To: airframe design
From: engineering manager
Subject: kick-off, 16 kg spraying quadcopter

Contract sprayers and small growers buy through farm dealers' catalogues. They need a folding-arm quadcopter that sprays liquid on plots too small, steep or wet for a tractor. One operator drives it to the field, flies it, refills it and rinses it down. We plan 500 a year.

What it must do:
- Carry 16 kg of liquid. Weigh no more than 25 kg with its battery and an empty tank.
- Hover for 8 minutes at full load.
- Give at least 1.6 times its loaded weight in thrust, for gusts and recovery.
- Spray up to 7 litres a minute over a 3.5 m swath. The operator must be able to change droplet size between fields without changing parts.
- Stay within 2.2 m by 2.2 m with propellers turning.
- Fold to lie in a load bed 1.4 m wide and take up no more than 1 m of its length. One person folds it, with one hand tool at most.
- Stand on a 15 degree slope with a full tank.
- Resist crop chemicals, dust and hosing. Electrical units and their connectors: IP65.

What it must fit: the dealers' chargers are for 12-cell, 44.4 V packs.

Service: the battery is changed with one hand and no tool. A dealer must be able to replace an arm without soldering.

Cost: factory cost of 4,500 euros at most, battery included. The battery and electronics will take a large part of that.

About us: we are a small machining and moulding firm. Our moulding shop accepts no wall over 4.5 mm. Final assembly is a few people with hand tools, and they do no soldering on the aircraft.

**Design reasoning**

**Eight minutes with 38 kg in the air**

I take 22.1 kg dry with the battery, so take-off mass is 38.1 kg, or 374 N. Each rotor carries 93 N in hover. I size it for 165 N at peak, which gives 660 / 374 = 1.76 times the weight.

Propeller size follows from endurance. At 914 mm and 3,000 rpm I estimate 3.7 N m per rotor. That is 4 × 3.7 × 314 rad/s = 4.6 kW at the shafts, or about 5.5 kW and 125 A from the battery. A 22 Ah pack used to 85 percent lasts 22 × 0.85 × 60 / 125 = 9 minutes. A 762 mm propeller needs about 1.2 times the power, so it hovers for 7.5 minutes and fails. The 2.2 m limit caps the diameter near 1.07 m, but a larger propeller lengthens the arms and loads their hinges more. I stay at 914 mm.

The rotors stand 1,064 mm apart across and 966 mm along. Neighbouring tips clear by 52 mm, and the swept size is 1,978 by 1,880 mm.

The motors drive directly at 120 rpm per volt. That is 0.08 N m per ampere, so the 6.6 N m peak takes 83 A, and the speed controller is rated for 100 A. I buy the wound stator and magnet ring. The motor is open for cooling, and varnished windings alone would miss IP65, so the stator comes with its windings and joints sealed in resin to that rating. We turn the carrier, bell and shaft ourselves, with two 6001 bearings. Thrust reaches the lower bearing through a circlip on the shaft.

Bought carbon blades would be lighter. We need 4,000 blades a year, though, and that many pay for moulds, so the cost aim decides for PA6-GF30. Glass-filled nylon needs a thick blade to resist flutter: 11 mm at the neck. Our moulding limit is 4.5 mm, so each blade is a core with a skin moulded over it. At 4,000 rpm a 135 g blade with its mass centre 186 mm out pulls 0.135 × 419² × 0.186 = 4.4 kN. An 8 mm shoulder bolt carries this between a milled holder, which takes 2.3 kN of it, and a laser-cut top plate. Bending governs the bolt: (2,300 × 8.5 - 2,200 × 3) / 50 = 259 MPa, against a yield of 600 MPa for its A4-80 steel.

**Arms that fold past each other**

All four arms fold 122 degrees to lie along the body, front arms rearward and rear arms forward. In one plane they would collide. I roll the front hinges 15 degrees, so a front rotor hangs 514 × sin 15° = 133 mm down where it crosses the rear arm. Its blade bolts stand 104 mm above the arm's axis, so they pass under the open rear tube. A roll of 5 degrees would drop it only 45 mm. The rear hinges roll 5 degrees the other way. The front arms therefore fold first, and rubber-padded claws on the side rails hold all four.

The hinge lock takes the flight load. Peak thrust acts 474 mm from the joint face: 165 × 0.474 = 78 N m, less about 9 N m for the arm's own weight, leaves 69. A plain locking pin would leave its clearance in the joint. A toggle lever would need setting to hold preload, and it would stand out where the nose covers the hinges. I use a threaded collar, M42 × 2, with a cone that centres the arm and draws two flat faces together. I estimate that 25 N m on a pin spanner gives 3.9 kN. At the face's 19.8 mm radius it takes 77 N m to tip the joint right open. But the ring of contact starts to part at one edge once the load's lever passes about 8 mm, at 3.9 kN × 8 mm = 31 N m. Loaded hover already makes 93 × 0.474 - 9 = 35 N m, so this preload is too low. Friction keeps the preload, and a spring catch behind one of 16 teeth stops the collar from running off. The price is eleven turns per arm.

The arm tubes are bought carbon, 35 by 31 mm. The same tube in aluminium weighs about 115 g more per arm. An insulating glass ply lines the carbon, because the power leads run inside.

**A frame with an open middle**

The tank should sit in the middle, so that the balance hardly shifts as it empties. I therefore leave the centre open: two 20 × 30 × 2 mm box rails joined by a milled 6061 frame at each end. The frames' horns plug into the rails. With screws alone, an estimated 46 N m over a 16 mm pitch puts 2.9 kN on each M5 screw, or 288 MPa on a 2 mm wall. That leaves nothing for fatigue, and the 5.5 mm holes would let the joint rock, so the horns are bonded and the screws only hold them while the epoxy sets.

Motor mounts, their clamps and the leg sockets are sawn from 6063 extrusions and drilled in jigs. Their channels and bores come from the die, which saves milling and serves the cost aim.

The legs are two bent hoops of 20 × 1.5 mm tube. They splay outward, so the feet stand 281 mm apart at the front and 297 mm at the rear. A 3 g landing puts 280 N on each foot. The rear foot stands 85 mm out from its socket, measured along the ground, so that is 24 N m on a 375 mm³ section, or 64 MPa.

**Liquid out, battery out, leads through**

The tank is rotationally moulded HDPE with a 3 mm wall. It resists the chemicals, and its tooling suits 500 a year. Its shoulders rest on the rails. The screws go into blind inserts, so no mounting thread opens into the liquid. I expect about 16.4 litres.

Pressure nozzles set droplet size mainly by their orifice, so a wide change means changing parts. Spinning discs change it with speed. Each 82 mm disc runs at up to 10,000 rpm, a rim speed of 43 m/s. The two hang under the rear rotors, about 1.06 m apart, where the downwash spreads the spray. Two pumps of 4 litres a minute feed one disc each.

The battery drops between two moulded guides, and a hook on each locks it. Its handle first rises 9 mm and spreads both hooks, so one pull releases it. It lands on two pins on a distribution board, which is soldered and potted on the bench. Open vents in the battery's case would let in dust and water, so they have membranes that stop both but let a failing cell's gas out. Every lead comes ready-made with its plugs. The arm leads' inner plugs are 9.2 mm across or less and pass through the 22 mm hinge bore, so an arm comes off without a soldering iron. A loose coil in each tube gives the leads slack for folding.

Covers, claws, guides and nozzle stalks are injection moulded, with thin walls and draft.

**Building and mending it**

Rails and frames are bonded first, then the legs and hinges go on. The arms follow, with their leads drawn in. Motors are built and balanced on the bench before they are mounted. The nozzles come next, then the distribution board, the electronics deck, the tank with its pumps already fitted, and the covers. Propellers are built from matched blade pairs, trimmed on a balancer and fitted near the end. The battery goes in last. Propellers, motors and the tank unscrew for service, and an arm comes off once its hinge pin is pressed out.

**Check against the brief**

- Payload 16 kg: not shown yet. The expected 16.4 litres leave 2.5 percent for the moulding, so the tank's volume is to be measured, and its mould deepened if it falls short.
- Mass: met, 22.1 kg estimated.
- Hover: 9 minutes calculated, to be tested.
- Thrust: 1.76 calculated, to be tested. At that peak the battery sags to about 37.5 V and the motor needs 36.7 V, so a worn or cold pack will lose some of it. The lowest charge and temperature that still give 1.6 must be worked out, and take-off barred below them.
- Flow: met by the pumps' rating, 8 litres a minute. Swath and droplet range: to be tested.
- Swept size: met, 1,978 by 1,880 mm.
- Folded size: met, about 1.2 by 0.8 m. One spanner does it. Only friction holds the folded blades, so they need a foam holder, which isn't in the model yet.
- Slope: met. With the mass centre taken as high as the arms, atan(140 / 353) = 22 degrees. A full tank holds only about 0.4 litres of air, so its liquid can hardly shift.
- IP65: the rotor motors' stators, the sealed units and their plugs are bought to that rating. The potted board, its foam-sealed battery connector and the battery's vented case are to be tested. Before release, loaded hover must also show that the sealed windings stay cool enough, and a full discharge at 125 A that the cells do behind their membranes. The covers are not sealed.
- Crop chemicals, dust and hosing: to be tested.
- 44.4 V, 12 cells: met. The chargers also need a lead that fits the battery's recessed contacts, which is still to be designed.
- One-handed battery change: provided for, to be tested.
- Arm change without soldering: met.
- Cost: not costed; a parts and labour sum against the 4,500 euros is due before release. Moulded blades, extruded mounts and our own motor housings serve it.

Three more weak spots remain. The hinge lock's faces start to part at 31 N m, short of the 69 at peak thrust, and its catch lets the collar turn back by up to one tooth, which would lose the preload. Before release, the collar needs at least 69 / 0.008 = 8.6 kN of preload, with thread, cone and spanner holes checked for it, and a lock without play that asks for no second tool. My 3.9 kN rests on a guessed friction, so an arm loaded to 69 N m must show that the faces stay shut. A quadcopter cannot stay up after losing a motor, so from the first flight on, the flight controller is set to keep it low and inside a boundary entered for each field, and not to start the rotors without one. Nobody may stand in there, or in a strip round it worked out from speed and height. The fuses are potted in, so a blown one means a new distribution board. That stays open: unless the dealers agree to it, whom we have yet to ask, the fuses must move to sealed holders outside the resin. The model doesn't yet include the changes I call for on the hinge lock: it still has the collar with its present preload and catch.

design.py (build123d, millimetres) builds the pieces and their assembly, and ends with product, the parts list, where each made piece names the folder of its shop programs. Its other words: bodies: what moves as one, the first standing still; joins: how the copies of a body hold; joints: a tree, each at 0 in the pose drawn; stops: copies that meet at the end of a range; followers: pushed along until they touch; cables: drawn only; order: each copy with the way it comes from, and how far; show: about six seconds of the product at work; bends: pressed aside as the other moves; limbs: a latch, tab or flap that bends as part of its piece; carries: the load of its use; yearly: how many are made in a year; spec: the ratings, loads, sizes and flows of such a product; drives: what moves each axis; tools: tool points with their payload; balances: it walks, flies, swims or balances. Part 1 of 5:

FILE: design.py
"""Agricultural spraying quadcopter with folding arms, 16 kg payload.

The airframe's coordinates: x across, y to the tail, z up from the plane of the four arms.
"""

import functools
import itertools
import math
from collections import namedtuple

from build123d import *


Bore = namedtuple("Bore", "at along d depth thread", defaults=[0])  # thread: the tapped depth
PITCH = {3: 0.5, 4: 0.7, 5: 0.8, 6: 1.0, 10: 1.0}  # M10 is fine
CLEAR = {3: 3.4, 4: 4.5, 5: 5.5}
UP, DOWN = (0, 0, 1), (0, 0, -1)
SIDES = (1, -1)
SHUT_OFF = 4  # the lean of a moulding's open edges, where steel shuts on steel

# Airframe
NOSE_DOWN, ARM_HEIGHT = 5, 353  # as it stands on its feet
ARMS = {"front left": (1, -1), "front right": (-1, -1), "rear left": (1, 1), "rear right": (-1, 1)}
ROTOR_X, ROTOR_Y, ARM_ANGLE, ARM_LENGTH = 532, 483, 36, 485
HINGE_ROLL, FOLD = (15, 5), 122  # the front arms fold down, so that their rotors pass under the rear arms, and the rear arms a little up
PROPELLER_ANGLES = (45, 128, 130, 47)
# For folding, the front and the rear blades point so far from their arms; the front holders lie along the arms, with their blades swept toward the hinges
BLADES_STOWED, BLADES_SWEPT = (90, 163), (24, 0)

# Side rails and cross frames
RAIL_X, RAIL_W, RAIL_H, RAIL_WALL, RAIL_END = 125, 20, 30, 2, 134
RAIL_IN, RAIL_OUT = RAIL_X - RAIL_W / 2, RAIL_X + RAIL_W / 2
# The horns are bonded into the rails with toughened epoxy, whose glass beads keep the gap, and screwed while it sets: 2.3 MPa at the peak of 46 N m
HORN_GAP, HORN_TIP, HORN_ROOT, HORN_GROOVE, HORN_LEAD = 0.2, 96, 138, 11, 1
HORN_W, HORN_H = RAIL_W - 2 * (RAIL_WALL + HORN_GAP), RAIL_H - 2 * (RAIL_WALL + HORN_GAP)
HORN_SCREWS_Y, RAIL_SCREW_Z, TANK_SCREWS_Y = (109, 125), -7, (-88, 16)
SLEEVE_D, SLEEVE_L, RAIL_BUSH_D, LARGE_WASHER_T = 8, 25, 11, 1.2  # the tank's sleeves slide in rubber bushes, which take up the moulding's 1 percent
FRAME_BOTTOM, FRAME_FLOOR, FRAME_TOP, FRAME_INNER = -30, -24, 22, 158
WALL_Y, WALL_T, PAD_T, FRAME_FILLET, FLOOR_WINDOW_Y = 198, 4, 6, 9.5, 178
WALL_BOSSES_X, WALL_BOSS_D, WALL_WINDOWS, WINDOW_D = (-66, -30, 30, 66), 9, [(-48, 14), (0, 20), (48, 14)], 20
LEDGE = [(50, 203, FRAME_FILLET), (60, 231, 6), (90, 229, 6), (113, 212, 6)]  # over the leg sockets

# Fold hinge: x along the arm, y to the side that it folds to
BASE_BACK, BASE_FRONT, JOINT_FACE, BASE_D, CABLE_BORE, LUG_REACH, LUG_H, LUG_R = -38, -13, 11, 46, 22, 36, 34, 4
BASE_SCREWS, SLOT_W, SLOT_FLOOR, DOWEL_D, DOWEL_L, DOWEL_Z = (10, 14.3), 16.2, -33, 4, 10, 18
FORK_LEAD, FORK_LEAD_FROM, CHAMFER_R = 0.8, 24, 3
PIN_X, PIN_Y, PIN_D, PIN_PLAY = -24, 27, 8, 0.02  # the pin is f7, for ISO 3547 bushes
PIN_SEAT_D, PIN_SEAT_L = PIN_D + 0.03, 7  # under its head it is tight in the lug
# The collar is a union nut: it screws on to the base's nose, and its cone centres the plug and draws it against the nose's face.
# Thread and cone are hard anodised and sealed with PTFE. 25 N m on the spanner give 3.9 kN, which keep the face shut up to 77 N m; peak thrust makes 69.
LOCK_THREAD, LOCK_PITCH, LOCK_TURNS, LOCK_RELIEF, LOCK_RELIEF_D = 42, 2, 11, -9, 39.4
CONE_ANGLE, CONE_END_D, NOSE_FLAT = 30, 35.8, 18  # the flat runs the thread out on both sides of the slot
SPANNER_X, SPANNER_HOLES, SPANNER_D, SPANNER_DEPTH = 31.5, 4, 5, 2  # for a pin spanner DIN 1810 B 45-50
# A leaf under the frame drops behind the teeth at the collar's mouth, and must be pulled down to undo it
RATCHET_TEETH, RATCHET_R, RATCHET_ROOT, RATCHET_TO = 16, 22.3, 1.1, -4.5
CATCH_T, CATCH_W, CATCH_R, CATCH_ANGLE, CATCH_FREE, CATCH_TAB, CATCH_CORNER = 0.8, 7, 3.2, 40, 6, 22, 2
CATCH_FROM, CATCH_SCREWS_X, CATCH_ROOT, CATCH_APEX, CATCH_Y = -57.5, (-54, -47), -43.5, -8.5, RATCHET_ROOT + CATCH_W / 2
CATCH_PULL = 5  # degrees about its root, which clear the teeth by over 1 mm
TONGUE_T, TONGUE_EYE, TONGUE_BACK, HEEL_R, BUSH_D = 14, 8, 18.4, 12, 10
PLUG_D, PLUG_FLAT, TUBE_START, PLUG_END, GLUE_LINE = 39.6, 18, 33, 86, 0.1
TUBE_D, TUBE_BORE, TUBE_OVERRUN = 35, 31, 25
FRONT_CLIPS, REAR_CLIPS, HOSE_DROP, CLIP_TURN = (126, 360), (124, 338), -24, 55  # the rear clips hold the hose on the stalk's side
COLLAR_START, COLLAR_THREAD_TO, COLLAR_KNURL, COLLAR_STEP, COLLAR_END = -10, 15, 18, 36, 41
COLLAR_D, COLLAR_WAIST, COLLAR_BORE, COLLAR_NECK = 48, 47, 39.9, 35.4
COLLAR_GROOVE, COLLAR_GROOVE_D = (37, 39), 37.5  # the O-ring in its neck keeps grit off the cone
TUBE_SCREW_X = COLLAR_END + LOCK_TURNS * LOCK_PITCH + 3.8  # the heads stop the undone collar
# Turned profiles are (radius, position), from the free end toward the chuck.
BASE_NOSE = [(LOCK_THREAD / 2 - 1.2, JOINT_FACE), (LOCK_THREAD / 2, JOINT_FACE - 1.2), (LOCK_THREAD / 2, LOCK_RELIEF), (LOCK_RELIEF_D / 2, LOCK_RELIEF),
             (LOCK_RELIEF_D / 2, BASE_FRONT)]
CABLE_MOUTH = {x: [(CABLE_BORE / 2 + 1.5, x), (CABLE_BORE / 2, x - 3)] for x in (JOINT_FACE, PLUG_END)}
CONE = {d: (d / 2, TUBE_START - (d - CONE_END_D) / 2 / math.tan(math.radians(CONE_ANGLE))) for d in (COLLAR_NECK, CONE_END_D, PLUG_D, COLLAR_BORE)}
PLUG_OUTSIDE = [(14.5, PLUG_END), (TUBE_BORE / 2 - GLUE_LINE, PLUG_END - 2), (TUBE_BORE / 2 - GLUE_LINE, TUBE_START), CONE[CONE_END_D], CONE[PLUG_D],
                (PLUG_D / 2, JOINT_FACE)]
COLLAR_OUTSIDE = [(21.5, COLLAR_END), (22, COLLAR_END - 0.5), (22, COLLAR_STEP), (23, COLLAR_STEP), (COLLAR_WAIST / 2, COLLAR_STEP - 1),
                  (COLLAR_WAIST / 2, COLLAR_KNURL + 4), (COLLAR_D / 2, COLLAR_KNURL), (COLLAR_D / 2, COLLAR_START)]
COLLAR_INSIDE = [(LOCK_THREAD / 2 + 0.3, COLLAR_START), (LOCK_THREAD / 2, COLLAR_START + 0.3), (LOCK_THREAD / 2, COLLAR_THREAD_TO), (COLLAR_BORE / 2, COLLAR_THREAD_TO),
                 CONE[COLLAR_BORE], CONE[COLLAR_NECK], (COLLAR_NECK / 2, COLLAR_END)]
PIN_END, PIN_GROOVE, PIN_GROOVE_W, PIN_GROOVE_D = -LUG_H - 3, -LUG_H - 0.1, 0.75, 6
PIN_OUTSIDE = [(3.4, PIN_END), ((PIN_D - PIN_PLAY) / 2, PIN_END + 0.8), ((PIN_D - PIN_PLAY) / 2, -PIN_SEAT_L - 0.5), (PIN_SEAT_D / 2, -PIN_SEAT_L),
               (PIN_SEAT_D / 2, 0), (6, 0), (6, 2)]
CLAW_T, CLAW_WALL, CLAW_JAW, CLAW_FLARE, CLAW_FOOT, CLAW_SCREWS = 12, 4, 15, 8, (32, 22), 11
CLAW_BORE = (43, 41)  # front and rear; the front tube lies aslant in its fork
CLAW_RIB_H, CLAW_RIB_T, CLAW_WEB = 2.5, 2.2, 26  # stiffens the jaws, so that the pads hold the folded arm
CLAW_PAD_AT, CLAW_PAD_L, CLAW_PAD_W, CLAW_PAD_T = 8, 7, 8, 4.5
# Front and rear: place on the rail, tilt of the mouth, and each strut's height on the foot and angle on the fork.
# The front fork hangs as low as the rotor's way under the rear arm takes the tube
CLAW_Y, CLAW_TILT, CLAW_STRUTS = (-60, 44), (7, 3), ([(8, 200), (-8, 246)], [(8, 176), (-8, 222)])

# Motor mount: x outward, z up, from where the rotor's axis meets the tube's
MOUNT_FROM, MOUNT_TO, MOUNT_W, MOUNT_TOP, MOUNT_GAP = -72, 28, 56, 32, 0.6
CHANNEL_W, CHANNEL_FLOOR, CHAMBER = 35, 20, (20.5, 26.5, 8, 26)
MOTOR_SCREWS, HOOD_SCREW_X, END_SCREWS, ACCESS_D = (16, 23), -61, (23.5, 4.6), 7.5
KEY_PIN_X, KEY_PIN_D, KEY_PIN_L = 16, 4, 5  # sets the rotor upright and at its distance
CLAMP_FROM, CLAMP_SCREWS_X, CLAMP_EAR, CLAMP_WALL, KEEL_DEPTH, KEEL_W = -34, (-27, 5), -6.5, 3, -34, 26
HOOD_L, HOOD_W, HOOD_H, HOOD_PLATE, HOOD_WALL, HOOD_NOTCH = 23, 39, 15, 2.5, 2, (15, 6.5)
END_CAP_L, END_CAP_R, END_CAP_WALL, END_BLOCK_W, END_BLOCK_FROM, END_CAP_EAR, END_CAP_FOOT = 22, 20, 2, 54, 11, 3, -38
END_CAP_DRAFT, LAMP_D, LAMP_SEAT = 0.8, 35, 7
LAMP_SOCKET, LAMP_HOLE = 12, 7  # beside the leads' turn

# Motor, the same coordinates
MOTOR_D, CARRIER_TOP, HUB_D, HUB_TOP, STATOR_Z, STATOR_D, STATOR_H = 96, 38, 40, 62, 45, 84, 16
BEARING_BORE, BEARING_D, BEARING_W, BEARINGS_Z = 12, 28, 8, (37, 54)  # 6001
# H7 and k5: the outer rings slide in with retaining compound, which sets while a spring washer preloads them.
SEAT_D, JOURNAL_D, PRELOAD_GAP = BEARING_D + 0.02, BEARING_BORE + 0.005, 1
CARRIER_VENTS, BELL_VENTS = (4, 33, 14), (12, 37, 12)  # count, radius, diameter
BELL_RIM, BELL_CEILING, BELL_TOP, BELL_BOSS, BOSS_D = 39, 66.5, 70, 73, 44
YOKE_D, MAGNETS_Z, MAGNET_H, SHAFT_SEAT, SHAFT_HEAD = 93, 44, 18, 15, 19
AIR_GAP, MAGNET_T, MAGNET_W = 0.5, 1.8, 7.5  # N42SH; the steel ring takes the rest of the room, and carries their flux unsaturated
CARRIER_OUTSIDE = [(HUB_D / 2 - 0.8, HUB_TOP), (HUB_D / 2 - 0.02, HUB_TOP - 0.8), (HUB_D / 2 - 0.02, STATOR_Z), (23, STATOR_Z), (23, CARRIER_TOP),
                   (MOTOR_D / 2, CARRIER_TOP), (MOTOR_D / 2, MOUNT_TOP)]
CARRIER_UPPER = [(BEARING_D / 2 + 0.4, HUB_TOP), (SEAT_D / 2, HUB_TOP - 0.4), (SEAT_D / 2, BEARINGS_Z[1] - PRELOAD_GAP), (11.5, BEARINGS_Z[1] - PRELOAD_GAP)]
CARRIER_LOWER = [(BEARING_D / 2 + 0.5, MOUNT_TOP), (SEAT_D / 2, MOUNT_TOP + 0.5), (SEAT_D / 2, BEARINGS_Z[0] + BEARING_W), (11.5, BEARINGS_Z[0] + BEARING_W)]
BELL_OUTSIDE = [(BOSS_D / 2, BELL_BOSS), (BOSS_D / 2, BELL_TOP), (MOTOR_D / 2 - 3, BELL_TOP), (MOTOR_D / 2, BELL_TOP - 3), (MOTOR_D / 2, BELL_RIM)]
BELL_INSIDE = [(YOKE_D / 2 + 0.5, BELL_RIM), (YOKE_D / 2 + 0.03, BELL_RIM + 1), (YOKE_D / 2 + 0.03, MAGNETS_Z + MAGNET_H), (45, MAGNETS_Z + MAGNET_H),
               (43.5, BELL_CEILING),
               (SHAFT_SEAT / 2, BELL_CEILING), (SHAFT_SEAT / 2, BELL_BOSS - 0.5), (SHAFT_SEAT / 2 + 0.5, BELL_BOSS)]
SHAFT_END, SHAFT_GROOVE, SHAFT_GROOVE_D = BEARINGS_Z[0] - 3.5, (BEARINGS_Z[0] - 1.1, BEARINGS_Z[0]), 11.5  # DIN 471
SHAFT_OUTSIDE = [(BEARING_BORE / 2 - 0.5, SHAFT_END), (JOURNAL_D / 2, SHAFT_END + 1), (JOURNAL_D / 2, HUB_TOP), (SHAFT_SEAT / 2 - 0.3, HUB_TOP),
                 (SHAFT_SEAT / 2 + 0.02, HUB_TOP + 1),
                 (SHAFT_SEAT / 2 + 0.02, BELL_BOSS), (SHAFT_HEAD / 2 - 0.02, BELL_BOSS), (SHAFT_HEAD / 2 - 0.02, BELL_BOSS + 2.5)]

# Propeller
PIVOT_X, PIVOT_D, ROOT_R, ROOT_T, ROOT_L, ROOT_BUSH_D = 38, 8, 15, 12, 22, 12  # the eye takes 4.4 kN at 4000 rpm
BLADE_BORE = PIVOT_D + 0.03
WASHER_T, SPRING_GAP = 1, 0.7  # a DIN 137 wave washer in this gap sets the blade's friction
HOLDER_T, STOP_D, TOP_PLATE_T, HOLDER_SCREWS = 9, 42, 4, (9, 12)
TOP_PLATE_EYE, TOP_PLATE_WAIST = 38, 32
# Each rotor is balanced to ISO 21940 G6.3 at 3000 rpm, 16 g mm in all. Blades are weighed and paired by their moments about the rotor's axis.
# Set screws of 4 to 16 mm in the holder's underside trim the built propeller, and putty inside its rim the bell; one of each is drawn
PAIR_G_MM, PROPELLER_G_MM, BELL_G_MM = 25, 10, 6
TRIM_HOLES, TRIM_R, TRIM_D, TRIM_THREAD, TRIM_DEPTH, TRIM_SUNK, TRIM_L = 4, 15.5, 5, 17, 21, 4, 8
PUTTY_T, PUTTY_H, PUTTY_ARC = 2.5, 3.5, 20
BOLT_SHOULDER, BOLT_THREAD, BOLT_SEAT = 22, 7, 3  # the shoulder is tightened on to the floor of its seat, and the top plate bears its upper end
HOLDER_SEAT = BELL_BOSS + HOLDER_T
HOLDER_TOP, BLADE_Z = HOLDER_SEAT + ROOT_T + 2 * WASHER_T + SPRING_GAP, HOLDER_SEAT + WASHER_T + ROOT_T / 2
BLADE_SWING = 180 - math.degrees(math.asin((ROOT_R + STOP_D / 2) / PIVOT_X))
BLADE_EDGE = 0.9
# From the pivot: distance, trailing edge, leading edge, pitch angle, thickness. Pitched to hover at 3000 rpm, and for 165 N at 4000 rpm.
# Thick enough, and with its mass far enough forward, to stay free of flutter up to 4900 rpm in damp nylon.
BLADE_STATIONS = [(14, -13, 13, 0, 11), (26, -14, 14, 1, 11), (40, -18, 16, 6, 10.5), (55, -27, 19, 12, 10), (73, -38, 23, 15, 9.5), (95, -44, 26, 16, 9),
                  (123, -44, 27, 15.5, 8.4), (157, -41, 26, 14, 7.6), (197, -37, 24, 12, 6.6), (242, -33, 21, 10.5, 5.6), (287, -29, 19, 9.5, 4.6),
                  (332, -25, 17, 8.5, 3.7), (369, -21, 15, 7.5, 3), (395, -18, 14, 7, 2.5), (410, -15, 12, 6.5, 2.1), (419, -11, 7, 6.5, 1.8)]
AEROFOIL = [(0, 0, 0), (0.25, 0.34, 0.02), (0.5, 0.62, 0.14), (0.75, 0.72, 0.28), (0.92, 0.5, 0.28), (1, 0, 0)]  # from the trailing edge: place, share of the thickness above, below
# The blade is solid, but no wall may be over 4.5 mm: it is moulded in two shots, a core and the skin over it
CORE_SHARE, CORE_STATIONS, CORE_INSET = 0.36, 11, 3
CORE_FOIL = [(0.3, 0.41, 0.04), *AEROFOIL[2:4], (0.94, 0.42, 0.24)]
# Distance and place of the pips, which hold the core off both faces of the second mould, right out to its end
CORE_PIPS, PIP_W = [(60, 2), (95, 1), (130, 2), (165, 1), (200, 2), (230, 1), (256, 2), (282, 1), (282, 2)], 2.5

# Stalk bracket: x along the arm, y toward the stalk, z up from the tube's axis
BRACKET_X, BRACKET_L, BRACKET_WALL, STALK_OFFSET, BRACKET_ARM = -95, 26, 3, 48, (-9, -4.5)  # the stalk hangs upright, before the tube
BRACKET_SCREWS, BRACKET_SCREW_Y, BRACKET_SLIT, BRACKET_EARS, BRACKET_FILLET = 7, -25, 2, (-5, 8), 3.2
TENON_W, TENON_END, TENON_SCREWS, TENON_SCREW_Z = 12, -29, 7.5, -24.5
# The nozzle motor's moulded plug passes through tenon, ring and tube; slit bushes are then clipped over its lead and pressed in
BRACKET_LEAD_D, BRACKET_LEAD_Z, LEAD_BUSH_BORE, LEAD_BUSH_L, LEAD_BUSH_SLIT = 9.5, 1, 7.5, 3, 0.4

# Nozzle: x outward, y up from the tube's axis, the two halves part at z = 0
STALK_WALL, STALK_GAP = 2.2, 0.15
STALK_ROWS = [(-22, -108, -82, 15), (-38, -107, -83, 14), (-55, -102, -78, 13), (-73, -93, -66, 14), (-91, -84, -54, 15), (-109, -76, -44, 16),
              (-127, -71, -36, 17), (-147, -69, -31, 19)]  # height, from, to, half depth
KNUCKLE_ROWS = [(BRACKET_ARM[0] - BRACKET_FILLET, -112, -78, 16), (-17, -113.5, -76.5, 18), (-30, -113.5, -76.5, 18), (-34, -106, -84, 12)]
CUFF_ROWS = [(-53, -99, -81, 11), (-55, -105, -75, 16), (-60, -103, -72, 16), (-62, -95, -77, 11)]  # a second ring, under the hose's way in
HEAD_FROM, HEAD_TO, HEAD_TOP, HEAD_BOTTOM, HEAD_DEPTH = -80, -17, -141, -175, 22
NOZZLE_X, NOZZLE_D, NOZZLE_TOP, NOZZLE_FACE, NOZZLE_SHAFT, NOZZLE_FLAT = -40, 38, -162, -210, 6, 2.5
STALK_SCREWS, STALK_WELL_D, STALK_SEATS = [(-70, -166), (-70, -151)], 6.2, (4, 10)
KNUCKLE_SCREWS, KNUCKLE_SEAT = [(BRACKET_X + end * TENON_SCREWS, TENON_SCREW_Z) for end in SIDES], TENON_W / 2 + 2.5
HOSE_D, HOSE_IN, HOSE_SLANT, HOSE_OUT, VALVE_X, VALVE_D, VALVE_SEAT, VALVE_STEM = 8, -42, 40, -153, 30, 10, 10, 7
SHROUD_TOP_D, SHROUD_D, SHROUD_H, SHROUD_DOME, SHROUD_WALL, SHROUD_SCREWS = 75, 78, 11, 9, 2, 14.5
FEED_Z, FEED_D, FEED_MOUTH, FEED_RING, FEED_GAP = -5.5, 4.2, 37.7, 16, 1.2  # a channel to a ring round the hub, open on all sides
DISC_D, DISC_Z, DISC_T, DISC_HUB, DISC_RIBS = 82, -17.5, 2, 11, 24  # heights from the motor's face

# Tank
TANK_SEAT, TANK_WALL, TANK_FLOOR, TANK_REAR, TANK_SIDE, TANK_DRAFT, TANK_PARTING = RAIL_H / 2, 3, -240, 71, 113, 1, 25
SLEEVE_OUT = TANK_SIDE + SLEEVE_L - RAIL_OUT
FILLER_AT, FILLER_LEAN, FILLER_R, FILLER_HOLE = (-62, -12, 142), 12, 52, 82.4
NECK_D, NECK_H, NECK_BORE, NECK_LEDGE, NECK_FLANGE = 87, 29, 82, 22, 2.5
CAP_PITCH, CAP_TURNS, CAP_THREAD_Z, CAP_PLAY, RIB_H, RIB_ROOT, RIB_CREST = 5, 2, 14, 0.2, 1.1, 2.2, 1
CAP_D, CAP_RIM_D, CAP_SKIRT, CAP_UNDER, CAP_T, CAP_LUGS = 96, 105, 4, 31, 3, 18
SEAL_D, SEAL_BORE, SEAL_T = NECK_D + 2 * (RIB_H + CAP_PLAY) + 0.4, NECK_BORE - 6, 3  # closed-cell EPDM, squeezed by a third
GRIP_AT, GRIP_L, GRIP_H, GRIP_R, GRIP_DEPTH = (134.2, -30, 50), 88, 30, 9, 2.5  # a shallow panel in each shoulder
FLUTE_Y, FLUTE_TOP, FLUTE_R, FLUTE_DEPTH = -58, -30, 14, 5  # stiffens each side of the foot
OUTLET_Y, OUTLET_D, OUTLET_BOSS_D, OUTLET_BOSS_H, SUCTION_D, SUCTION_Z = -46, 20, 25, 9, 10, -10  # the floor sensor's case swings past it as it is screwed in
SENSOR_D, SENSOR_BOSS_D, SENSOR_BOSS_T, EMPTY_SENSOR_Y = 12, 16, 2, 10
SENSOR_L, SENSOR_T, SENSOR_PLUG = 34, 7, (-31, -20, -17)  # its case lies along the wall; the square plug hangs from it: from, to, down to
VENT_D = 12
# The inserts are blind plugs with a steel nut in each, spin-welded into countersunk holes, so that no thread opens into the liquid
INSERT_D, INSERT_CONE, INSERT_L, INSERT_THREAD = 14, 2, 13, 10
PLATE_T, PLATE_HALF, PLATE_TOP, PLATE_BOTTOM, PLATE_SCREWS = 4, 82, -90, -221, [(60, -100), (72, -186)]
PLATE_HOLE, PLATE_WASHER_T = 8, 2  # under thick washers: 3 of play in each pitch, for the moulding's 1 percent and its growth with heat
PUMP_X, PUMP_Z, PUMP_OFF, PUMP_D, PUMP_MOTOR_D, PUMP_PORT = 45, -258, 26, 50, 44, 36
PUMP_FROM, PUMP_HEAD, PUMP_TO, PUMP_FOOT, PUMP_SCREWS = -12, 22, 86, 4, (28, 46)  # heights from its ports
METER_Z, METER_EAR, CONTROLLER_X, CONTROLLER_EAR = -143, 17, 55, 23

# Battery bay
BATTERY_W, BATTERY_T, BATTERY_BOTTOM, BATTERY_TOP, BATTERY_HEAD, BATTERY_NOSE = 176, 74, -114, 86, 57, 200  # 2.8 litres, for twelve pouch cells
BATTERY_CORNER = 18  # at the back of its head
BATTERY_LEAD, BATTERY_TAPER = 10, 25  # its tapered foot finds the guides from 4 mm aside
BATTERY_Y = sum(HORN_SCREWS_Y) / 2
GUIDE_WALL, GUIDE_PLAY, GUIDE_TOP, GUIDE_LIP, GUIDE_RIB = 2.5, 0.4, 20, 8, 6
GUIDE_BAR, GUIDE_BEAM, GUIDE_WINDOW_R = 8, -20, 7  # the frame's bars, and the lower edge of its top beam
LATCH_W, LATCH_Z, LATCH_BARB, LATCH_TOP = 16, 66, 3, 76  # square hooks
# One pull takes the battery out: its handle first rises by HANDLE_LIFT, and a ramp on each of its legs spreads a hook
HANDLE_W, HANDLE_T, HANDLE_LIFT, HANDLE_PLAY, HANDLE_WELL = 16, 8, 9, 0.2, (52, 26, 32)  # the well: half length, half width, depth
HANDLE_LEG, HANDLE_FOOT, HANDLE_TOE, RAMP_H, RAMP_PROUD = 7, 50, 6, 8, 0.3

# Distribution board
BOARD_HALF, BOARD_FROM, BOARD_TO, BOARD_Z, BOARD_T, BOARD_CORNER, BOARD_HOLE = 82, 162, 222, 26, 2, 4, 4.3
BOARD_POSTS, SOCKET_Y, SOCKET_PINS, SOCKET_PIN_HOLE, LEAD_PAD_HOLE = (26, 168), 182, 9, 6.5, 3.2
ARM_SOCKETS_X, ARM_SOCKETS_Y, FEED_AT, SUPPLY_AT = (53, 39), 179, (69, 179), (0, 170)  # for the front and the rear arms, the nose and the spray controller
LEAD_PITCH, AUX_PITCH, AUX_HOLE, SOCKET_EARS, SOCKET_EAR_HOLE = 14, 4, 1.5, 22, 3.2
# The sockets hang under the board, mouths down. Each: width, length, height, pitch of its pins, their holes
BOARD_SOCKETS = {"Arm socket": (11, 11 + LEAD_PITCH, 9, LEAD_PITCH, LEAD_PAD_HOLE), "Feed socket": (10, 10, 9, AUX_PITCH, AUX_HOLE),
                 "Supply socket": (14, 14, 12, AUX_PITCH, AUX_HOLE)}
CAPACITORS_AT, CAPACITOR_D, CAPACITOR_PITCH = [(x, BOARD_TO - 7.5) for x in (-48, -16, 16, 48)], 12.5, 5
BOARD_PARTS = {  # place; width, length and height with its joints
    "F1": ((70, 167), (18, 6, 3.5)), "F2": ((-11.5, 166), (18, 6, 3.5)),
    "D1": ((0, BOARD_TO - 12), (6.5, 9, 2.6)), "R1": ((74, BOARD_TO - 13), (2, 4.5, 1)), "D2": ((74, BOARD_TO - 8), (1.5, 3.5, 1)),
}
# The board is potted in a case, with its fuses and every joint; only bare laminate is left free, in a well at each screw.
CASE_WALL, CASE_GAP, CASE_TOP, CASE_BOSS_D, POTTING_TOP, POTTING_WELL, POST_L, POST_STUD = 1.6, 1, 35, 9, 33, 9.4, 45, 14
SOCKET_H, CONTACT_D, CONTACT_H, PLUG_PIN_D = 22, 9, 46, 7
SOCKET_SEAL, SOCKET_SEAL_T = (48, 26, 6), 10  # closed-cell EPDM, which the battery squeezes by 3

# Covers
COVER_WALL, COVER_BACK = 2, -147
NOSE_RIM = [(-400, -30), (-336, -30), (-314, -4), (-254, 2), (-226, 27), (-100, 27)]  # (y, z)
TRAY_RIM = [(y, z - 0.4) for y, z in NOSE_RIM[:4]] + [(-240, FRAME_BOTTOM), (-100, FRAME_BOTTOM)]
NOSE_SCREWS, WELL_D = [(47, -323, -14), (104, -263, -2)], 7.4  # x, y, height of the tray's boss
TRAY_FLOOR, KEEL_HALF, KEEL_TIP, KEEL_BACK, KEEL_FLANGE, KEEL_SCREWS = -90, 52, (10, -188, -163), -162, 63, [(57.5, -170), (57.5, -186)]
CAMERA_AT, CAMERA_LEAN, CAMERA_SCREWS = (0, -321, -55), 24, 26
RADAR_Y, RADAR_SIZE, RADAR_SCREWS, RADAR_EARS, RADAR_GAP = -283, (56, 26, 16), 33, 11, 1  # its face lies flush in a window of the bowl's floor
DRAIN_Y, DRAIN_D = -181, 6  # in the keel's tip; the bowl drains round the radar
TAIL_RIM = [(60, 48), (136, 30), (212, 30), (224, -24), (300, -24)]
TAIL_TOP, TAIL_FRONT, TAIL_WELL_HALF, TAIL_WELL_FROM, TAIL_WELL_TO, TAIL_WELL_FLOOR = 85, 78, BATTERY_W / 2 + 1, 158, 204, 50
DECK_T, DECK = 4, [(76, -163, 5), (76, -236, 10), (40, -282, 8)]
CONTROLLER_Y, HUB_Y, MODULES_AT, MODULE_EAR = -226, -265, (42, -178), 27
MAST_Y, MAST_PITCH, MAST_H, MAST_HOLE, PUCK_D = -180, 20, 40, 4.3, 48  # two masts set the compass's heading within a degree
# The radio's two antennas hang below the metal, one before the tank in the plastic tray and one behind the battery
NOSE_WHIP, TAIL_WHIP, WHIP_L, WHIP_D, WHIP_STUD = (-40, -258), (24, 188), 85, 9, 6

# Landing gear
LEG_D, LEG_WALL, LEG_X, LEG_Y, LEG_SPLAY, LEG_RAKE, LEG_RISE, LEG_BEND, SKID_HEIGHT = 20, 1.5, 89, 213, 10, 20, 47, 45, 100
SOCKET_L, SOCKET_W, SOCKET_T, SOCKET_SCREWS, LEG_START, LEG_BOLT = 44, 46, 26, 16.5, 7, 30
BRACE_D, BRACE_WALL, BRACE_AT, TEE_WALL, TEE_L, TEE_REACH, TEE_GAP, TEE_SCREWS, TEE_HALF, TEE_EAR, TEE_BOSS = 16, 1, 146, 2.5, 44, 40, 0.3, (21, 16), 21, 3.5, 10


# ---------------------------------------------------------------- Sketching tools


def sin(degrees):
    return math.sin(math.radians(degrees))


def cos(degrees):
    return math.cos(math.radians(degrees))


def tan(degrees):
    return math.tan(math.radians(degrees))


def rounding(before, corner, after, radius):
    """Start, middle and end of the arc that rounds a corner."""
    a, b = (before - corner).normalized(), (after - corner).normalized()
    half = a.get_angle(b) / 2
    return corner + a * (radius / tan(half)), corner + (a + b).normalized() * (radius / sin(half) - radius), corner + b * (radius / tan(half))


def outline(points, plane=Plane.XY):
    """A face on the plane through corners (u, v) or (u, v, radius), facing the plane's way."""
    if sum(a[0] * b[1] - b[0] * a[1] for a, b in zip(points, [*points[1:], points[0]])) < 0:
        points = points[::-1]
    spots = [Vector(*p[:2]) for p in points]
    arcs = [rounding(spots[i - 1], s, spots[(i + 1) % len(spots)], points[i][2]) if len(points[i]) > 2 else (s,) for i, s in enumerate(spots)]
    edges = []
    for arc, following in zip(arcs, [*arcs[1:], arcs[0]]):
        if len(arc) > 1:
            edges.append(Edge.make_three_point_arc(*arc))
        if (arc[-1] - following[0]).length > 1e-6:
            edges.append(Edge.make_line(arc[-1], following[0]))
    return plane * Face(Wire(edges))


def symmetric(half):
    """Corners, and their mirror images across u = 0."""
    return [*half, *((-p[0], *p[1:]) for p in half[::-1])]


def rectangle(u0, u1, v0, v1, radius=0, plane=Plane.XY):
    return outline([(u, v, radius) if radius else (u, v) for u, v in ((u0, v0), (u1, v0), (u1, v1), (u0, v1))], plane)


def disc(d, at=(0, 0, 0), normal=UP):
    return Face(Wire.make_circle(d / 2, Plane(at, z_dir=normal)))


def block(x0, x1, y0, y1, z0, z1):
    return Solid.make_box(x1 - x0, y1 - y0, z1 - z0, Plane((x0, y0, z0)))


def rod(at, along, d, length, d_end=None):
    plane = Plane(at, z_dir=along)
    return Solid.make_cone(d / 2, d_end / 2, length, plane) if d_end else Solid.make_cylinder(d / 2, length, plane)


def bored(holes):
    """What drills and taps take out."""
    cuts = [rod(h.at, h.along, h.d - PITCH[h.d] if h.thread else h.d, h.depth) for h in holes if h.thread < h.depth]
    return cuts + [rod(h.at, h.along, h.d, h.thread) for h in holes if h.thread]


def drill_points(holes):
    return [Solid.make_cone(h.d / 2, 0, 0.3 * h.d, Plane(h.at, z_dir=h.along).offset(h.depth)) for h in holes]


def countersinks(holes, width):
    return [rod(h.at, h.along, h.d + 2 * width, width, h.d) for h in holes]


def about_x(profile):
    return outline([(x, r) for r, x in profile])


def about_z(profile):
    return outline(profile, Plane.XZ)


def round_about(count, radius, start=0):
    return [(radius * cos(start + k * 360 / count), radius * sin(start + k * 360 / count)) for k in range(count)]


def hexagon(flats, z=0):
    return outline(round_about(6, flats / 2 / cos(30)), Plane.XY.offset(z))


def four(u, v):
    return [(u, v), (-u, v), (-u, -v), (u, -v)]


def above(rim):
    """All that lies above a line of (y, z) corners."""
    return Solid.extrude(outline([*rim, (rim[-1][0], 300), (rim[0][0], 300)], Plane.YZ.offset(-300)), (600, 0, 0))


def across(a, b):
    """A facet that runs across the airframe through two (y, z)."""
    return (0, *a), (50, *a), (0, *b)


def level(z):
    return across((0, z), (10, z))


def upright(y):
    return across((y, 0), (y, 10))


def leaning(a, b, lean, rise=1):
    """A facet on the edge a to b, which leans inward as it rises (or falls, with rise -1)."""
    a, b = Vector(a), Vector(b)
    return a, b, a + Vector(0, 0, rise) - Vector(b.Y - a.Y, a.X - b.X, 0).normalized() * tan(lean)


@functools.cache
def faceted(shape, wall=0.0):
    """A symmetric body cut from facets, with all edges rounded; with wall, the room inside it. shape: a point inside, the edges' radius, and three corners of each facet."""
    inside, radius, *facets = shape
    core = block(-500, 500, -500, 500, -500, 500)
    for a, b, c in ([Vector(p) for p in facet] for facet in facets):
        normal = (b - a).cross(c - a).normalized()
        normal *= math.copysign(1, normal.dot(a - Vector(inside)))
        for side in SIDES if abs(normal.X) > 1e-6 else (1,):
            core = core.split(Plane((side * a.X, a.Y, a.Z), z_dir=(side * normal.X, normal.Y, normal.Z)).offset(-radius), Keep.BOTTOM)
    return core.offset_3d([], radius - wall, kind=Kind.ARC)


def point(place, *at):
    return (place * Pos(*at)).position


def way(place, *direction):
    return (point(place, *direction) - place.position).normalized()


def facing(at, normal):
    return Plane(at, z_dir=normal).location


# ---------------------------------------------------------------- Skin

TANK_TOP = ((0, 0, 70), 11, level(TANK_SEAT), level(140),
            leaning((140, -102, TANK_SEAT), (130, 56, TANK_SEAT), 2), leaning((104, -154, TANK_SEAT), (140, -102, TANK_SEAT), 2),
            leaning((-50, -154, TANK_SEAT), (50, -154, TANK_SEAT), 1.5), leaning((130, 56, TANK_SEAT), (114, 76, TANK_SEAT), 2),
            leaning((50, 76, TANK_SEAT), (-50, 76, TANK_SEAT), 1),
            ((76, -98, 140), (138, -100, 80), (74, 50, 140)), across((-98, 140), (-152, 106)), ((76, -98, 140), (138, -100, 80), (66, -152, 106)),
            across((58, 140), (75, 126)))
TANK_FOOT = ((0, 0, -70), 13, level(50), level(TANK_FLOOR),
             leaning((TANK_SIDE, -130, TANK_SEAT), (TANK_SIDE, 40, TANK_SEAT), TANK_DRAFT, -1),
             leaning((94, -151, TANK_SEAT), (TANK_SIDE, -126, TANK_SEAT), TANK_DRAFT, -1),
             leaning((-50, -151, TANK_SEAT), (50, -151, TANK_SEAT), TANK_DRAFT, -1), leaning((TANK_SIDE, 38, TANK_SEAT), (90, TANK_REAR, TANK_SEAT), TANK_DRAFT, -1),
             leaning((50, TANK_REAR, TANK_SEAT), (-50, TANK_REAR, TANK_SEAT), TANK_DRAFT, -1),
             ((110, 40, -176), (110, -130, -200), (60, 0, -234)), across((-148, -176), (-80, TANK_FLOOR)), across((70, -202), (30, TANK_FLOOR)))
TANK_DENT = ((0, -150, 150), 6, level(114), level(200), upright(-220), across((-118, 114), (-108, 138)), ((40, -118, 114), (44, -160, 114), (50, -118, 138)))
# The nose's sections at each y, as (x, z) from the middle outward: spine, its flank, valley, shoulder, its flank, hollow, brow and wing
NOSE_SECTIONS = {
    -135: [(0, 121), (12, 117), (30, 111), (63, 113), (82, 96), (103, 66), (130, 46), (180, 24)],
    -165: [(0, 113), (12, 109), (30, 103), (63, 105), (82, 87), (103, 60), (130, 44), (180, 25)],
    -205: [(0, 101), (12, 97), (30, 90), (63, 90), (82, 72), (103, 48), (130, 40), (180, 28)],
    -250: [(0, 80), (12, 77), (30, 71), (63, 65), (82, 49), (103, 31), (130, 27), (180, 18)],
    -290: [(0, 50), (12, 49), (30, 47), (63, 36), (82, 26), (103, 18), (130, 13), (180, 4)],
    -320: [(0, 17), (12, 17), (30, 16), (63, 11), (82, 7), (103, 3), (130, -2), (180, -10)],
    -346: [(0, -44), (12, -44), (30, -44), (63, -44), (82, -44), (103, -44), (130, -44), (180, -44)]}
NOSE_FOOT, NOSE_DRAFT, NOSE_EDGE, WING_TIP = -60, 4, 6, 166
NOSE_PLAN = [(44, -345, 20), (84, -319, 40), (127, -266, 18), (130, -208, 8), (WING_TIP, -160, 18), (WING_TIP, -130)]  # at the height of its foot
TRAY_BOWL = ((0, -280, -30), 8, level(60), level(TRAY_FLOOR),
             across((CAMERA_AT[1], CAMERA_AT[2]), (CAMERA_AT[1] + 10 * tan(CAMERA_LEAN), CAMERA_AT[2] - 10)),
             leaning((46, -337, -30), (81, -315, -4), 9, -1), leaning((81, -315, -4), (121, -263, 2), 9, -1),
             leaning((121, -263, 2), (123, -236, 2), 9, -1), leaning((50, -238, FRAME_BOTTOM), (-50, -238, FRAME_BOTTOM), 16, -1),
             ((48, -300, TRAY_FLOOR), (48, -250, TRAY_FLOOR), (108, -262, -66)))
TRAY_KEEL = ((0, -200, -60), 7, level(40), level(KEEL_TIP[2]), upright(-272), leaning((50, KEEL_BACK, FRAME_BOTTOM), (-50, KEEL_BACK, FRAME_BOTTOM), 1.5, -1),
             leaning((KEEL_HALF, -270, FRAME_BOTTOM), (KEEL_HALF, -160, FRAME_BOTTOM), 2, -1),
             ((0, -256, TRAY_FLOOR), (KEEL_HALF, -240, TRAY_FLOOR), KEEL_TIP), ((KEEL_HALF, -240, TRAY_FLOOR), (KEEL_HALF, KEEL_BACK, -112), KEEL_TIP),
             across((KEEL_BACK, -128), (KEEL_TIP[1] + 14, KEEL_TIP[2])))
TAIL = ((0, 180, 40), 11, level(-60), level(TAIL_TOP), leaning((138, 138, 30), (128, 208, 30), 3), leaning((128, 208, 30), (84, 234, 30), 3),
        leaning((50, 234, 30), (-50, 234, 30), 4), leaning((110, TAIL_FRONT + 14, 30), (138, 138, 30), 3), leaning((-50, TAIL_FRONT, 30), (50, TAIL_FRONT, 30), SHUT_OFF),
        ((98, 0, TAIL_TOP), (98, 50, TAIL_TOP), (136, 0, TAIL_TOP - 4)), across((212, TAIL_TOP), (232, TAIL_TOP - 12)))

# ---------------------------------------------------------------- Places in the airframe

AIR = Pos(0, 0, ARM_HEIGHT) * Rot(NOSE_DOWN, 0, 0)
ARM = [Pos(sx * ROTOR_X, sy * ROTOR_Y) * Rot(0, 0, math.degrees(math.atan2(sy * sin(ARM_ANGLE), sx * cos(ARM_ANGLE)))) * Pos(-ARM_LENGTH, 0) for sx, sy in ARMS.values()]
HINGE = [arm * Rot(sy * HINGE_ROLL[sy > 0] if sx != sy else 180 - sy * HINGE_ROLL[sy > 0], 0, 0) for arm, (sx, sy) in zip(ARM, ARMS.values())]
MOTOR = [arm * Pos(ARM_LENGTH, 0) for arm in ARM]
PROPELLER = [motor * Rot(0, 0, angle - math.degrees(math.atan2(sy * sin(ARM_ANGLE), sx * cos(ARM_ANGLE))))
             for motor, angle, (sx, sy) in zip(MOTOR, PROPELLER_ANGLES, ARMS.values())]
BLADE = [hub * Rot(0, 0, turn) * Pos(PIVOT_X, 0, BLADE_Z) for hub in PROPELLER for turn in (0, 180)]
UPRIGHT = [Rot(0 if sx != sy else 180, 0, 0) for sx, sy in ARMS.values()]  # turns a hinge's z up
PIN = [hinge * Pos(PIN_X, PIN_Y) * upright for hinge, upright in zip(HINGE, UPRIGHT)]
STALK = [motor * Pos(0, -side * STALK_OFFSET) * Rot(90, 0, 0) for motor, side in zip(MOTOR[2:], SIDES)]
BRACKET = [motor * Pos(BRACKET_X, 0) * Rot(0, 0, 90 + 90 * side) for motor, side in zip(MOTOR[2:], SIDES)]
CLIPS = [arm * Pos(x, 0) for arm in ARM[:2] for x in FRONT_CLIPS]
CLIPS += [arm * Pos(x, 0) * Rot(-side * CLIP_TURN, 0, 0) for arm, side in zip(ARM[2:], SIDES) for x in REAR_CLIPS]
NOZZLE = [stalk * Pos(NOZZLE_X, NOZZLE_FACE) * Rot(-90, 0, 0) for stalk in STALK]
FILLER = Pos(FILLER_AT) * Rot(0, -FILLER_LEAN, 0)
PUMP_PLATE = Pos(0, TANK_REAR, TANK_SEAT) * Rot(-90 - TANK_DRAFT, 0, 0) * Rot(0, 0, 180) * Pos(0, -TANK_SEAT, 0.1)  # y up the tank's rear wall, z away from it
PUMP = [PUMP_PLATE * Plane((-side * PUMP_X, PUMP_Z, PLATE_T + PUMP_OFF), x_dir=UP, z_dir=(0, 1, 0)).location for side in SIDES]  # z up, x toward the outlet
SENSOR = Plane((103.5, -138.5, TANK_SEAT), x_dir=(19, 25, 0), z_dir=(25, -19, 0)).location * Rot(TANK_DRAFT, 0, 0) * Pos(-4, -109, 0)  # on the front corner of the tank's foot
SENSORS = [SENSOR, Pos(0, EMPTY_SENSOR_Y, TANK_FLOOR) * Rot(180, 0, 0) * Rot(0, 0, 90)]  # a third left, and empty
CAMERA = Pos(CAMERA_AT) * Rot(90 + CAMERA_LEAN, 0, 0)
DECK_TOP = FRAME_TOP + DECK_T
HOOP = [Pos(side * LEG_X, 0, FRAME_BOTTOM) * Rot(0, -side * LEG_SPLAY, 0) for side in SIDES]


def leg_place(hoop, end):
    """At the top of a leg: z down the leg, x level."""
    down = way(hoop, 0, end * sin(LEG_RAKE), -cos(LEG_RAKE))
    return Plane(point(hoop, 0, end * LEG_Y, 0), x_dir=down.cross(Vector(UP)), z_dir=down).location


LEG = [leg_place(hoop, end) for hoop in HOOP for end in (-1, 1)]
TEE_ANGLE = way(LEG[0], *UP).get_angle(Vector(1, 0, 0))
TEE = [Plane(point(leg, 0, 0, BRACE_AT), x_dir=(-side, 0, 0), z_dir=way(leg, *UP).cross(Vector(-side, 0, 0))).location for leg, side in zip(LEG[::2], SIDES)]
BRACE_HALF = TEE[0].position.X - LEG_D / 2 - 3


def claw_mouth(rear):
    """In a claw's coordinates: on the axis of the folded arm, x along the tube's way out."""
    folded = HINGE[2 * rear] * Pos(PIN_X, PIN_Y) * Rot(0, 0, FOLD) * Pos(-PIN_X, -PIN_Y)
    along = way(folded, 1, 0, 0)
    at = folded.position + along * ((CLAW_Y[rear] - folded.position.Y) / along.Y)
    return Pos(at.X - RAIL_OUT - 1, abs(at.Z)) * Rot(0, 0, CLAW_TILT[rear])


CLAW = [Pos(sx * (RAIL_OUT + 1), CLAW_Y[sy > 0]) * Rot(0, 0, 90 - 90 * sx) * Rot(sy * 90, 0, 0) for sx, sy in ARMS.values()]  # y down at the front, up at the rear


# ---------------------------------------------------------------- Frame


def pad(u, depth=0):
    """A point of the face that a hinge base stands on, u toward the rail."""
    at = point(ARM[2], BASE_BACK - depth, -u, 0)
    return at.X, at.Y


def pad_at(x=None, y=None, depth=0):
    u = (x - pad(0, depth)[0]) / sin(ARM_ANGLE) if y is None else (pad(0, depth)[1] - y) / cos(ARM_ANGLE)
    return pad(u, depth)


COVER_POST = pad(21, PAD_T / 2)


def frame_top_holes(end):
    floor = FRAME_FLOOR - FRAME_BOTTOM
    holes = [Bore((x, end * WALL_Y, FRAME_TOP), DOWN, 4, 14, 11) for x in WALL_BOSSES_X]
    for leg in LEG[end > 0::2]:
        holes += [Bore((*tuple(point(leg, side * SOCKET_SCREWS, 0, 0))[:2], FRAME_FLOOR), DOWN, CLEAR[5], floor) for side in SIDES]
    holes += [Bore(point(arm, x, CATCH_Y, FRAME_BOTTOM), UP, 3, floor, floor) for arm in (ARM[2:] if end > 0 else ARM[:2]) for x in CATCH_SCREWS_X]
    if end > 0:
        holes += [Bore((0, FLOOR_WINDOW_Y, FRAME_FLOOR), DOWN, WINDOW_D, floor), Bore((*TAIL_WHIP, FRAME_FLOOR), DOWN, WHIP_STUD, floor, floor)]
        return holes + [Bore((side * BOARD_POSTS[0], BOARD_POSTS[1], FRAME_FLOOR), DOWN, 4, floor, floor) for side in SIDES]
    holes += [Bore((side * COVER_POST[0], -COVER_POST[1], FRAME_TOP), DOWN, 3, 10, 8) for side in SIDES]
    return holes + [Bore((side * x, y, FRAME_FLOOR), DOWN, 4, floor, floor) for side in SIDES for x, y in KEEL_SCREWS]

def frame_side_holes(end):
    holes = [Bore((side * (RAIL_X + HORN_W / 2), end * y, RAIL_SCREW_Z), (-side, 0, 0), 5, HORN_W, HORN_W) for side in SIDES for y in HORN_SCREWS_Y]
    holes += [Bore((x, end * (WALL_Y + WALL_BOSS_D / 2), 0), (0, -end, 0), d, WALL_BOSS_D) for x, d in WALL_WINDOWS]
    for hinge in HINGE[2:] if end > 0 else HINGE[:2]:
        holes += [Bore(point(hinge, BASE_BACK, y, z), way(hinge, -1, 0, 0), d, PAD_T + 0.5)
                  for y, z, d in [(0, 0, CABLE_BORE), *((y, z, CLEAR[5]) for y, z in four(*BASE_SCREWS))]]
    return holes


def frame_dowel_holes(end):
    return [Bore(point(hinge, *hole.at), way(hinge, -1, 0, 0), DOWEL_D, PAD_T + 0.5) for hinge in (HINGE[2:] if end > 0 else HINGE[:2]) for hole in DOWEL_HOLES]


def frame_blank(end):
    """A cross frame: a floor, a wall with a pad for a hinge base at each end, and two horns that plug into the rails."""
    inner, outer, face, back = RAIL_X - HORN_W / 2, RAIL_X + HORN_W / 2, WALL_Y + WALL_T / 2, WALL_Y - WALL_T / 2
    ended = lambda points: [(p[0], end * p[1], *p[2:]) for p in points]
    with BuildPart() as part:
        floor = [*LEDGE, (*pad_at(x=LEDGE[-1][0]), FRAME_FILLET), pad_at(x=outer), (outer, HORN_ROOT), (inner, HORN_ROOT), (inner, FRAME_INNER, FRAME_FILLET)]
        extrude(outline(ended(symmetric(floor)), Plane.XY.offset(FRAME_BOTTOM)), FRAME_FLOOR - FRAME_BOTTOM)
        with BuildSketch(Plane.XY.offset(FRAME_BOTTOM)) as wall:
            half = [(*pad_at(y=face), 4), pad_at(x=outer), (outer, HORN_ROOT), pad_at(y=HORN_ROOT, depth=PAD_T), (*pad_at(y=back, depth=PAD_T), FRAME_FILLET)]
            add(outline(ended(symmetric(half))))
            with Locations(*[(x, end * WALL_Y) for x in WALL_BOSSES_X]):
                Circle(WALL_BOSS_D / 2)
            fillet([v for v in wall.vertices() if min(abs(v.X - x) for x in WALL_BOSSES_X) < WALL_BOSS_D / 2 and abs(abs(abs(v.Y) - WALL_Y) - WALL_T / 2) < 0.01],
                   FRAME_FILLET)
        extrude(amount=FRAME_TOP - FRAME_BOTTOM)
        root = [(inner, HORN_ROOT), (outer, HORN_ROOT), pad_at(x=outer), pad(10), pad(10, PAD_T), (*pad_at(x=inner, depth=PAD_T), FRAME_FILLET)]
        horn = [(inner, HORN_TIP + 3 * HORN_LEAD), (inner + HORN_LEAD, HORN_TIP), (outer - HORN_LEAD, HORN_TIP), (outer, HORN_TIP + 3 * HORN_LEAD),
                (outer, HORN_ROOT), (inner, HORN_ROOT)]
        near, far = RAIL_X - HORN_GROOVE / 2, RAIL_X + HORN_GROOVE / 2
        groove = [(near, HORN_TIP - 1), (far, HORN_TIP - 1), (*pad_at(x=far, depth=PAD_T), 5), pad_at(y=HORN_ROOT + 4, depth=PAD_T), (inner - 4, HORN_ROOT + 4),
                  pad_at(x=near, depth=PAD_T + 10)]
        for side in SIDES:
            sided = lambda points: ended([(side * p[0], *p[1:]) for p in points])
            extrude(outline(sided(root), Plane.XY.offset(FRAME_BOTTOM)), -FRAME_BOTTOM)
            extrude(outline(sided(horn)), HORN_H / 2, both=True)
            extrude(outline(sided(groove)), FRAME_TOP, mode=Mode.SUBTRACT)
    return part.part


def frame(end):
    with BuildPart() as part:
        add(frame_blank(end))
        for side in SIDES:  # lead-ins on the horns' tips
            corner = [(end * (HORN_TIP + u), side * (HORN_H / 2 - v)) for u, v in ((0, 0), (HORN_LEAD, 0), (0, HORN_LEAD))]
            extrude(outline(corner, Plane.YZ), RAIL_OUT, both=True, mode=Mode.SUBTRACT)
        add(bored(frame_top_holes(end) + frame_side_holes(end) + frame_dowel_holes(end)), mode=Mode.SUBTRACT)
    return part.part


def make_front_frame():
    return frame(-1)


def make_rear_frame():
    return frame(1)


def rail_holes(side):
    """Through both walls for the horns' screws and the tank's bushes; through the outer wall for the claws' rivet nuts."""
    through = [(end * y, CLEAR[5]) for end in (-1, 1) for y in HORN_SCREWS_Y] + [(y, RAIL_BUSH_D) for y in TANK_SCREWS_Y]
    holes = [Bore((side * RAIL_W / 2, y, RAIL_SCREW_Z), (-side, 0, 0), d, RAIL_W) for y, d in through]
    return holes + [Bore((side * RAIL_W / 2, y + end * CLAW_SCREWS, 0), (-side, 0, 0), 6, RAIL_WALL + 1) for y in CLAW_Y for end in SIDES]


def rail(side):
    with BuildPart() as part:
        with BuildSketch(Plane.XZ):
            RectangleRounded(RAIL_W, RAIL_H, RAIL_WALL)
            Rectangle(RAIL_W - 2 * RAIL_WALL, RAIL_H - 2 * RAIL_WALL, mode=Mode.SUBTRACT)
        extrude(amount=RAIL_END, both=True)
        add(bored(rail_holes(side)), mode=Mode.SUBTRACT)
    return part.part


def make_left_rail():
    return rail(1)


def make_right_rail():
    return rail(-1)


CLAW_HOLES = [Bore((CLAW_WALL, 0, z), (-1, 0, 0), CLEAR[4], CLAW_WALL) for z in (-CLAW_SCREWS, CLAW_SCREWS)]


def claw(rear):
    """A ribbed fork on a webbed stem and a foot; the folded arm's tube snaps in behind the rubber pads in its jaws."""
    r, mouth, (width, height), tip = CLAW_BORE[rear] / 2, claw_mouth(rear), CLAW_FOOT, CLAW_JAW + CLAW_FLARE
    jaw = [(-r, r, r - 0.01), (CLAW_JAW, r, 12), (tip, r + 2, 1), (tip - 0.5, r + 4.6, 1), (CLAW_JAW - 4, r + CLAW_WALL), (-r - CLAW_WALL, r + CLAW_WALL, r + CLAW_WALL - 0.01)]
    rib = [(-r - 1, r + 1, r + 0.99), (CLAW_JAW - 2, r + 1), (0, back := r + CLAW_WALL + CLAW_RIB_H), (-back, back, back - 0.01)]
    struts = [(Vector(CLAW_WALL / 2, y), point(mouth * Rot(0, 0, angle), r + CLAW_WALL / 2, 0)) for y, angle in CLAW_STRUTS[rear]]
    web = [point(mouth * Rot(0, 0, angle - side * CLAW_WEB), back - 0.5, 0) for (_, angle), side in zip(CLAW_STRUTS[rear], SIDES)]
    with BuildPart() as part:
        with BuildSketch() as fork:
            add(mouth * outline([*jaw, *((u, -v, *radius) for u, v, *radius in jaw[::-1])]))
            for foot, ring in struts:
                add(Plane(foot, x_dir=ring - foot) * rectangle(0, (ring - foot).length, -1.2, 1.2))
            fillet([v for v in fork.vertices() if min((Vector(v) - ring).length for _, ring in struts) < 7], 1)
        extrude(amount=CLAW_T / 2, taper=1)
        with BuildSketch():
            add(outline([(CLAW_WALL / 2, height / 2 - 1), *((at.X, at.Y) for at in web), (CLAW_WALL / 2, 1 - height / 2)]))
            add(mouth * disc(2 * r + 2), mode=Mode.SUBTRACT)
            add(mouth * outline([*rib, *((u, -v, *radius) for u, v, *radius in rib[::-1])]))
        extrude(amount=CLAW_RIB_T / 2)
        extrude(rectangle(0, CLAW_WALL, -height / 2, height / 2), width / 2, taper=0.6)
        mirror(about=Plane.XY)
        add(block(0, 1, -8, 8, 1 - width / 2, width / 2 - 1))
        add(bored(CLAW_HOLES), mode=Mode.SUBTRACT)
    return part.part


def make_front_claw():
    return claw(0)


def make_rear_claw():
    return claw(1)


# ---------------------------------------------------------------- Fold hinge

BASE_HOLES = [Bore((BASE_BACK, y, z), (1, 0, 0), 5, 16, 12) for y, z in four(*BASE_SCREWS)]
PIN_HOLE = Bore((PIN_X, PIN_Y, LUG_H / 2), DOWN, PIN_D, LUG_H)
BUSH_HOLE = Bore((PIN_X, PIN_Y, TONGUE_T / 2), DOWN, BUSH_D, TONGUE_T)
DOWEL_HOLES = [Bore((BASE_BACK, 0, side * DOWEL_Z), (1, 0, 0), DOWEL_D, DOWEL_L / 2 + 0.5) for side in SIDES]
DOWEL_PILOTS = [hole._replace(d=DOWEL_D - 0.2, depth=hole.depth + 2) for hole in DOWEL_HOLES]
# The tube's two screws lie beside its neutral plane.
PLUG_THREADS = [Bore((TUBE_SCREW_X, side * (TUBE_BORE / 2 - GLUE_LINE), 0), (0, -side, 0), 4, 5.5, 5.5) for side in SIDES]
FORK_LEADS = [Vector(BASE_FRONT - CHAMFER_R, FORK_LEAD_FROM, side * (SLOT_W / 2 + FORK_LEAD - CHAMFER_R)) for side in SIDES]  # where the cone of each lead-in ends


def base_outline():
    with BuildSketch() as sketch:
        Circle(BASE_D / 2)
        add(outline([(0, -LUG_H / 2), (LUG_REACH, -LUG_H / 2, LUG_R), (LUG_REACH, LUG_H / 2, LUG_R), (0, LUG_H / 2)]))
        fillet([v for v in sketch.vertices() if 0 < v.X < BASE_D / 2], 7.5)
    return sketch.face()


def tongue_outline():
    """Its heel lies flat on the floor of the base's slot when the arm is folded."""
    inner, floor = CABLE_BORE / 2, PIN_X - SLOT_FLOOR
    tip = 180 - FOLD - math.degrees(math.acos(floor / HEEL_R))
    heel = (PIN_X + HEEL_R * cos(tip), PIN_Y + HEEL_R * sin(tip))
    return outline([(JOINT_FACE, inner), (JOINT_FACE, TONGUE_BACK), (heel[0], TONGUE_BACK, 4.2), heel,
                    (PIN_X + (TONGUE_EYE * sin(FOLD) - floor) / cos(FOLD), PIN_Y + TONGUE_EYE, 6),
                    (PIN_X - TONGUE_EYE, PIN_Y + TONGUE_EYE, TONGUE_EYE), (PIN_X - TONGUE_EYE, PIN_Y - 6, 6), (PIN_X + 4, inner, 6)])


def make_hinge_base():
    with BuildPart() as part:
        extrude(Plane.YZ.offset(BASE_BACK) * base_outline(), BASE_FRONT - BASE_BACK)
        revolve(about_x([*BASE_NOSE, (0, BASE_FRONT), (0, JOINT_FACE)]), Axis.X)
        revolve(about_x([(0, JOINT_FACE), *CABLE_MOUTH[JOINT_FACE], (CABLE_BORE / 2, BASE_BACK), (0, BASE_BACK)]), Axis.X, mode=Mode.SUBTRACT)
        add(block(SLOT_FLOOR, JOINT_FACE, 0, LUG_REACH, -SLOT_W / 2, SLOT_W / 2), mode=Mode.SUBTRACT)
        add(block(LOCK_RELIEF, JOINT_FACE, NOSE_FLAT, LUG_REACH, -SLOT_W, SLOT_W), mode=Mode.SUBTRACT)
        for tip in FORK_LEADS:
            add(rod((BASE_FRONT, tip.Y, tip.Z), (-1, 0, 0), 2 * CHAMFER_R, FORK_LEAD, 2 * (CHAMFER_R - FORK_LEAD)), mode=Mode.SUBTRACT)
            vee = [(tip.X, tip.Z), (BASE_FRONT, tip.Z - CHAMFER_R), (BASE_FRONT, tip.Z + CHAMFER_R)]
            extrude(outline(vee, Plane.XZ.offset(-tip.Y)), LUG_REACH, dir=(0, 1, 0), mode=Mode.SUBTRACT)
        add(bored([*BASE_HOLES, *DOWEL_HOLES, *DOWEL_PILOTS, PIN_HOLE]), mode=Mode.SUBTRACT)
    return part.part


def plug_flat():
    """Where the back of the tongue runs out into the barrel."""
    return outline([(0, TONGUE_BACK), (PLUG_FLAT, TONGUE_BACK, 4.2), (PLUG_FLAT, PLUG_D), (0, PLUG_D)])
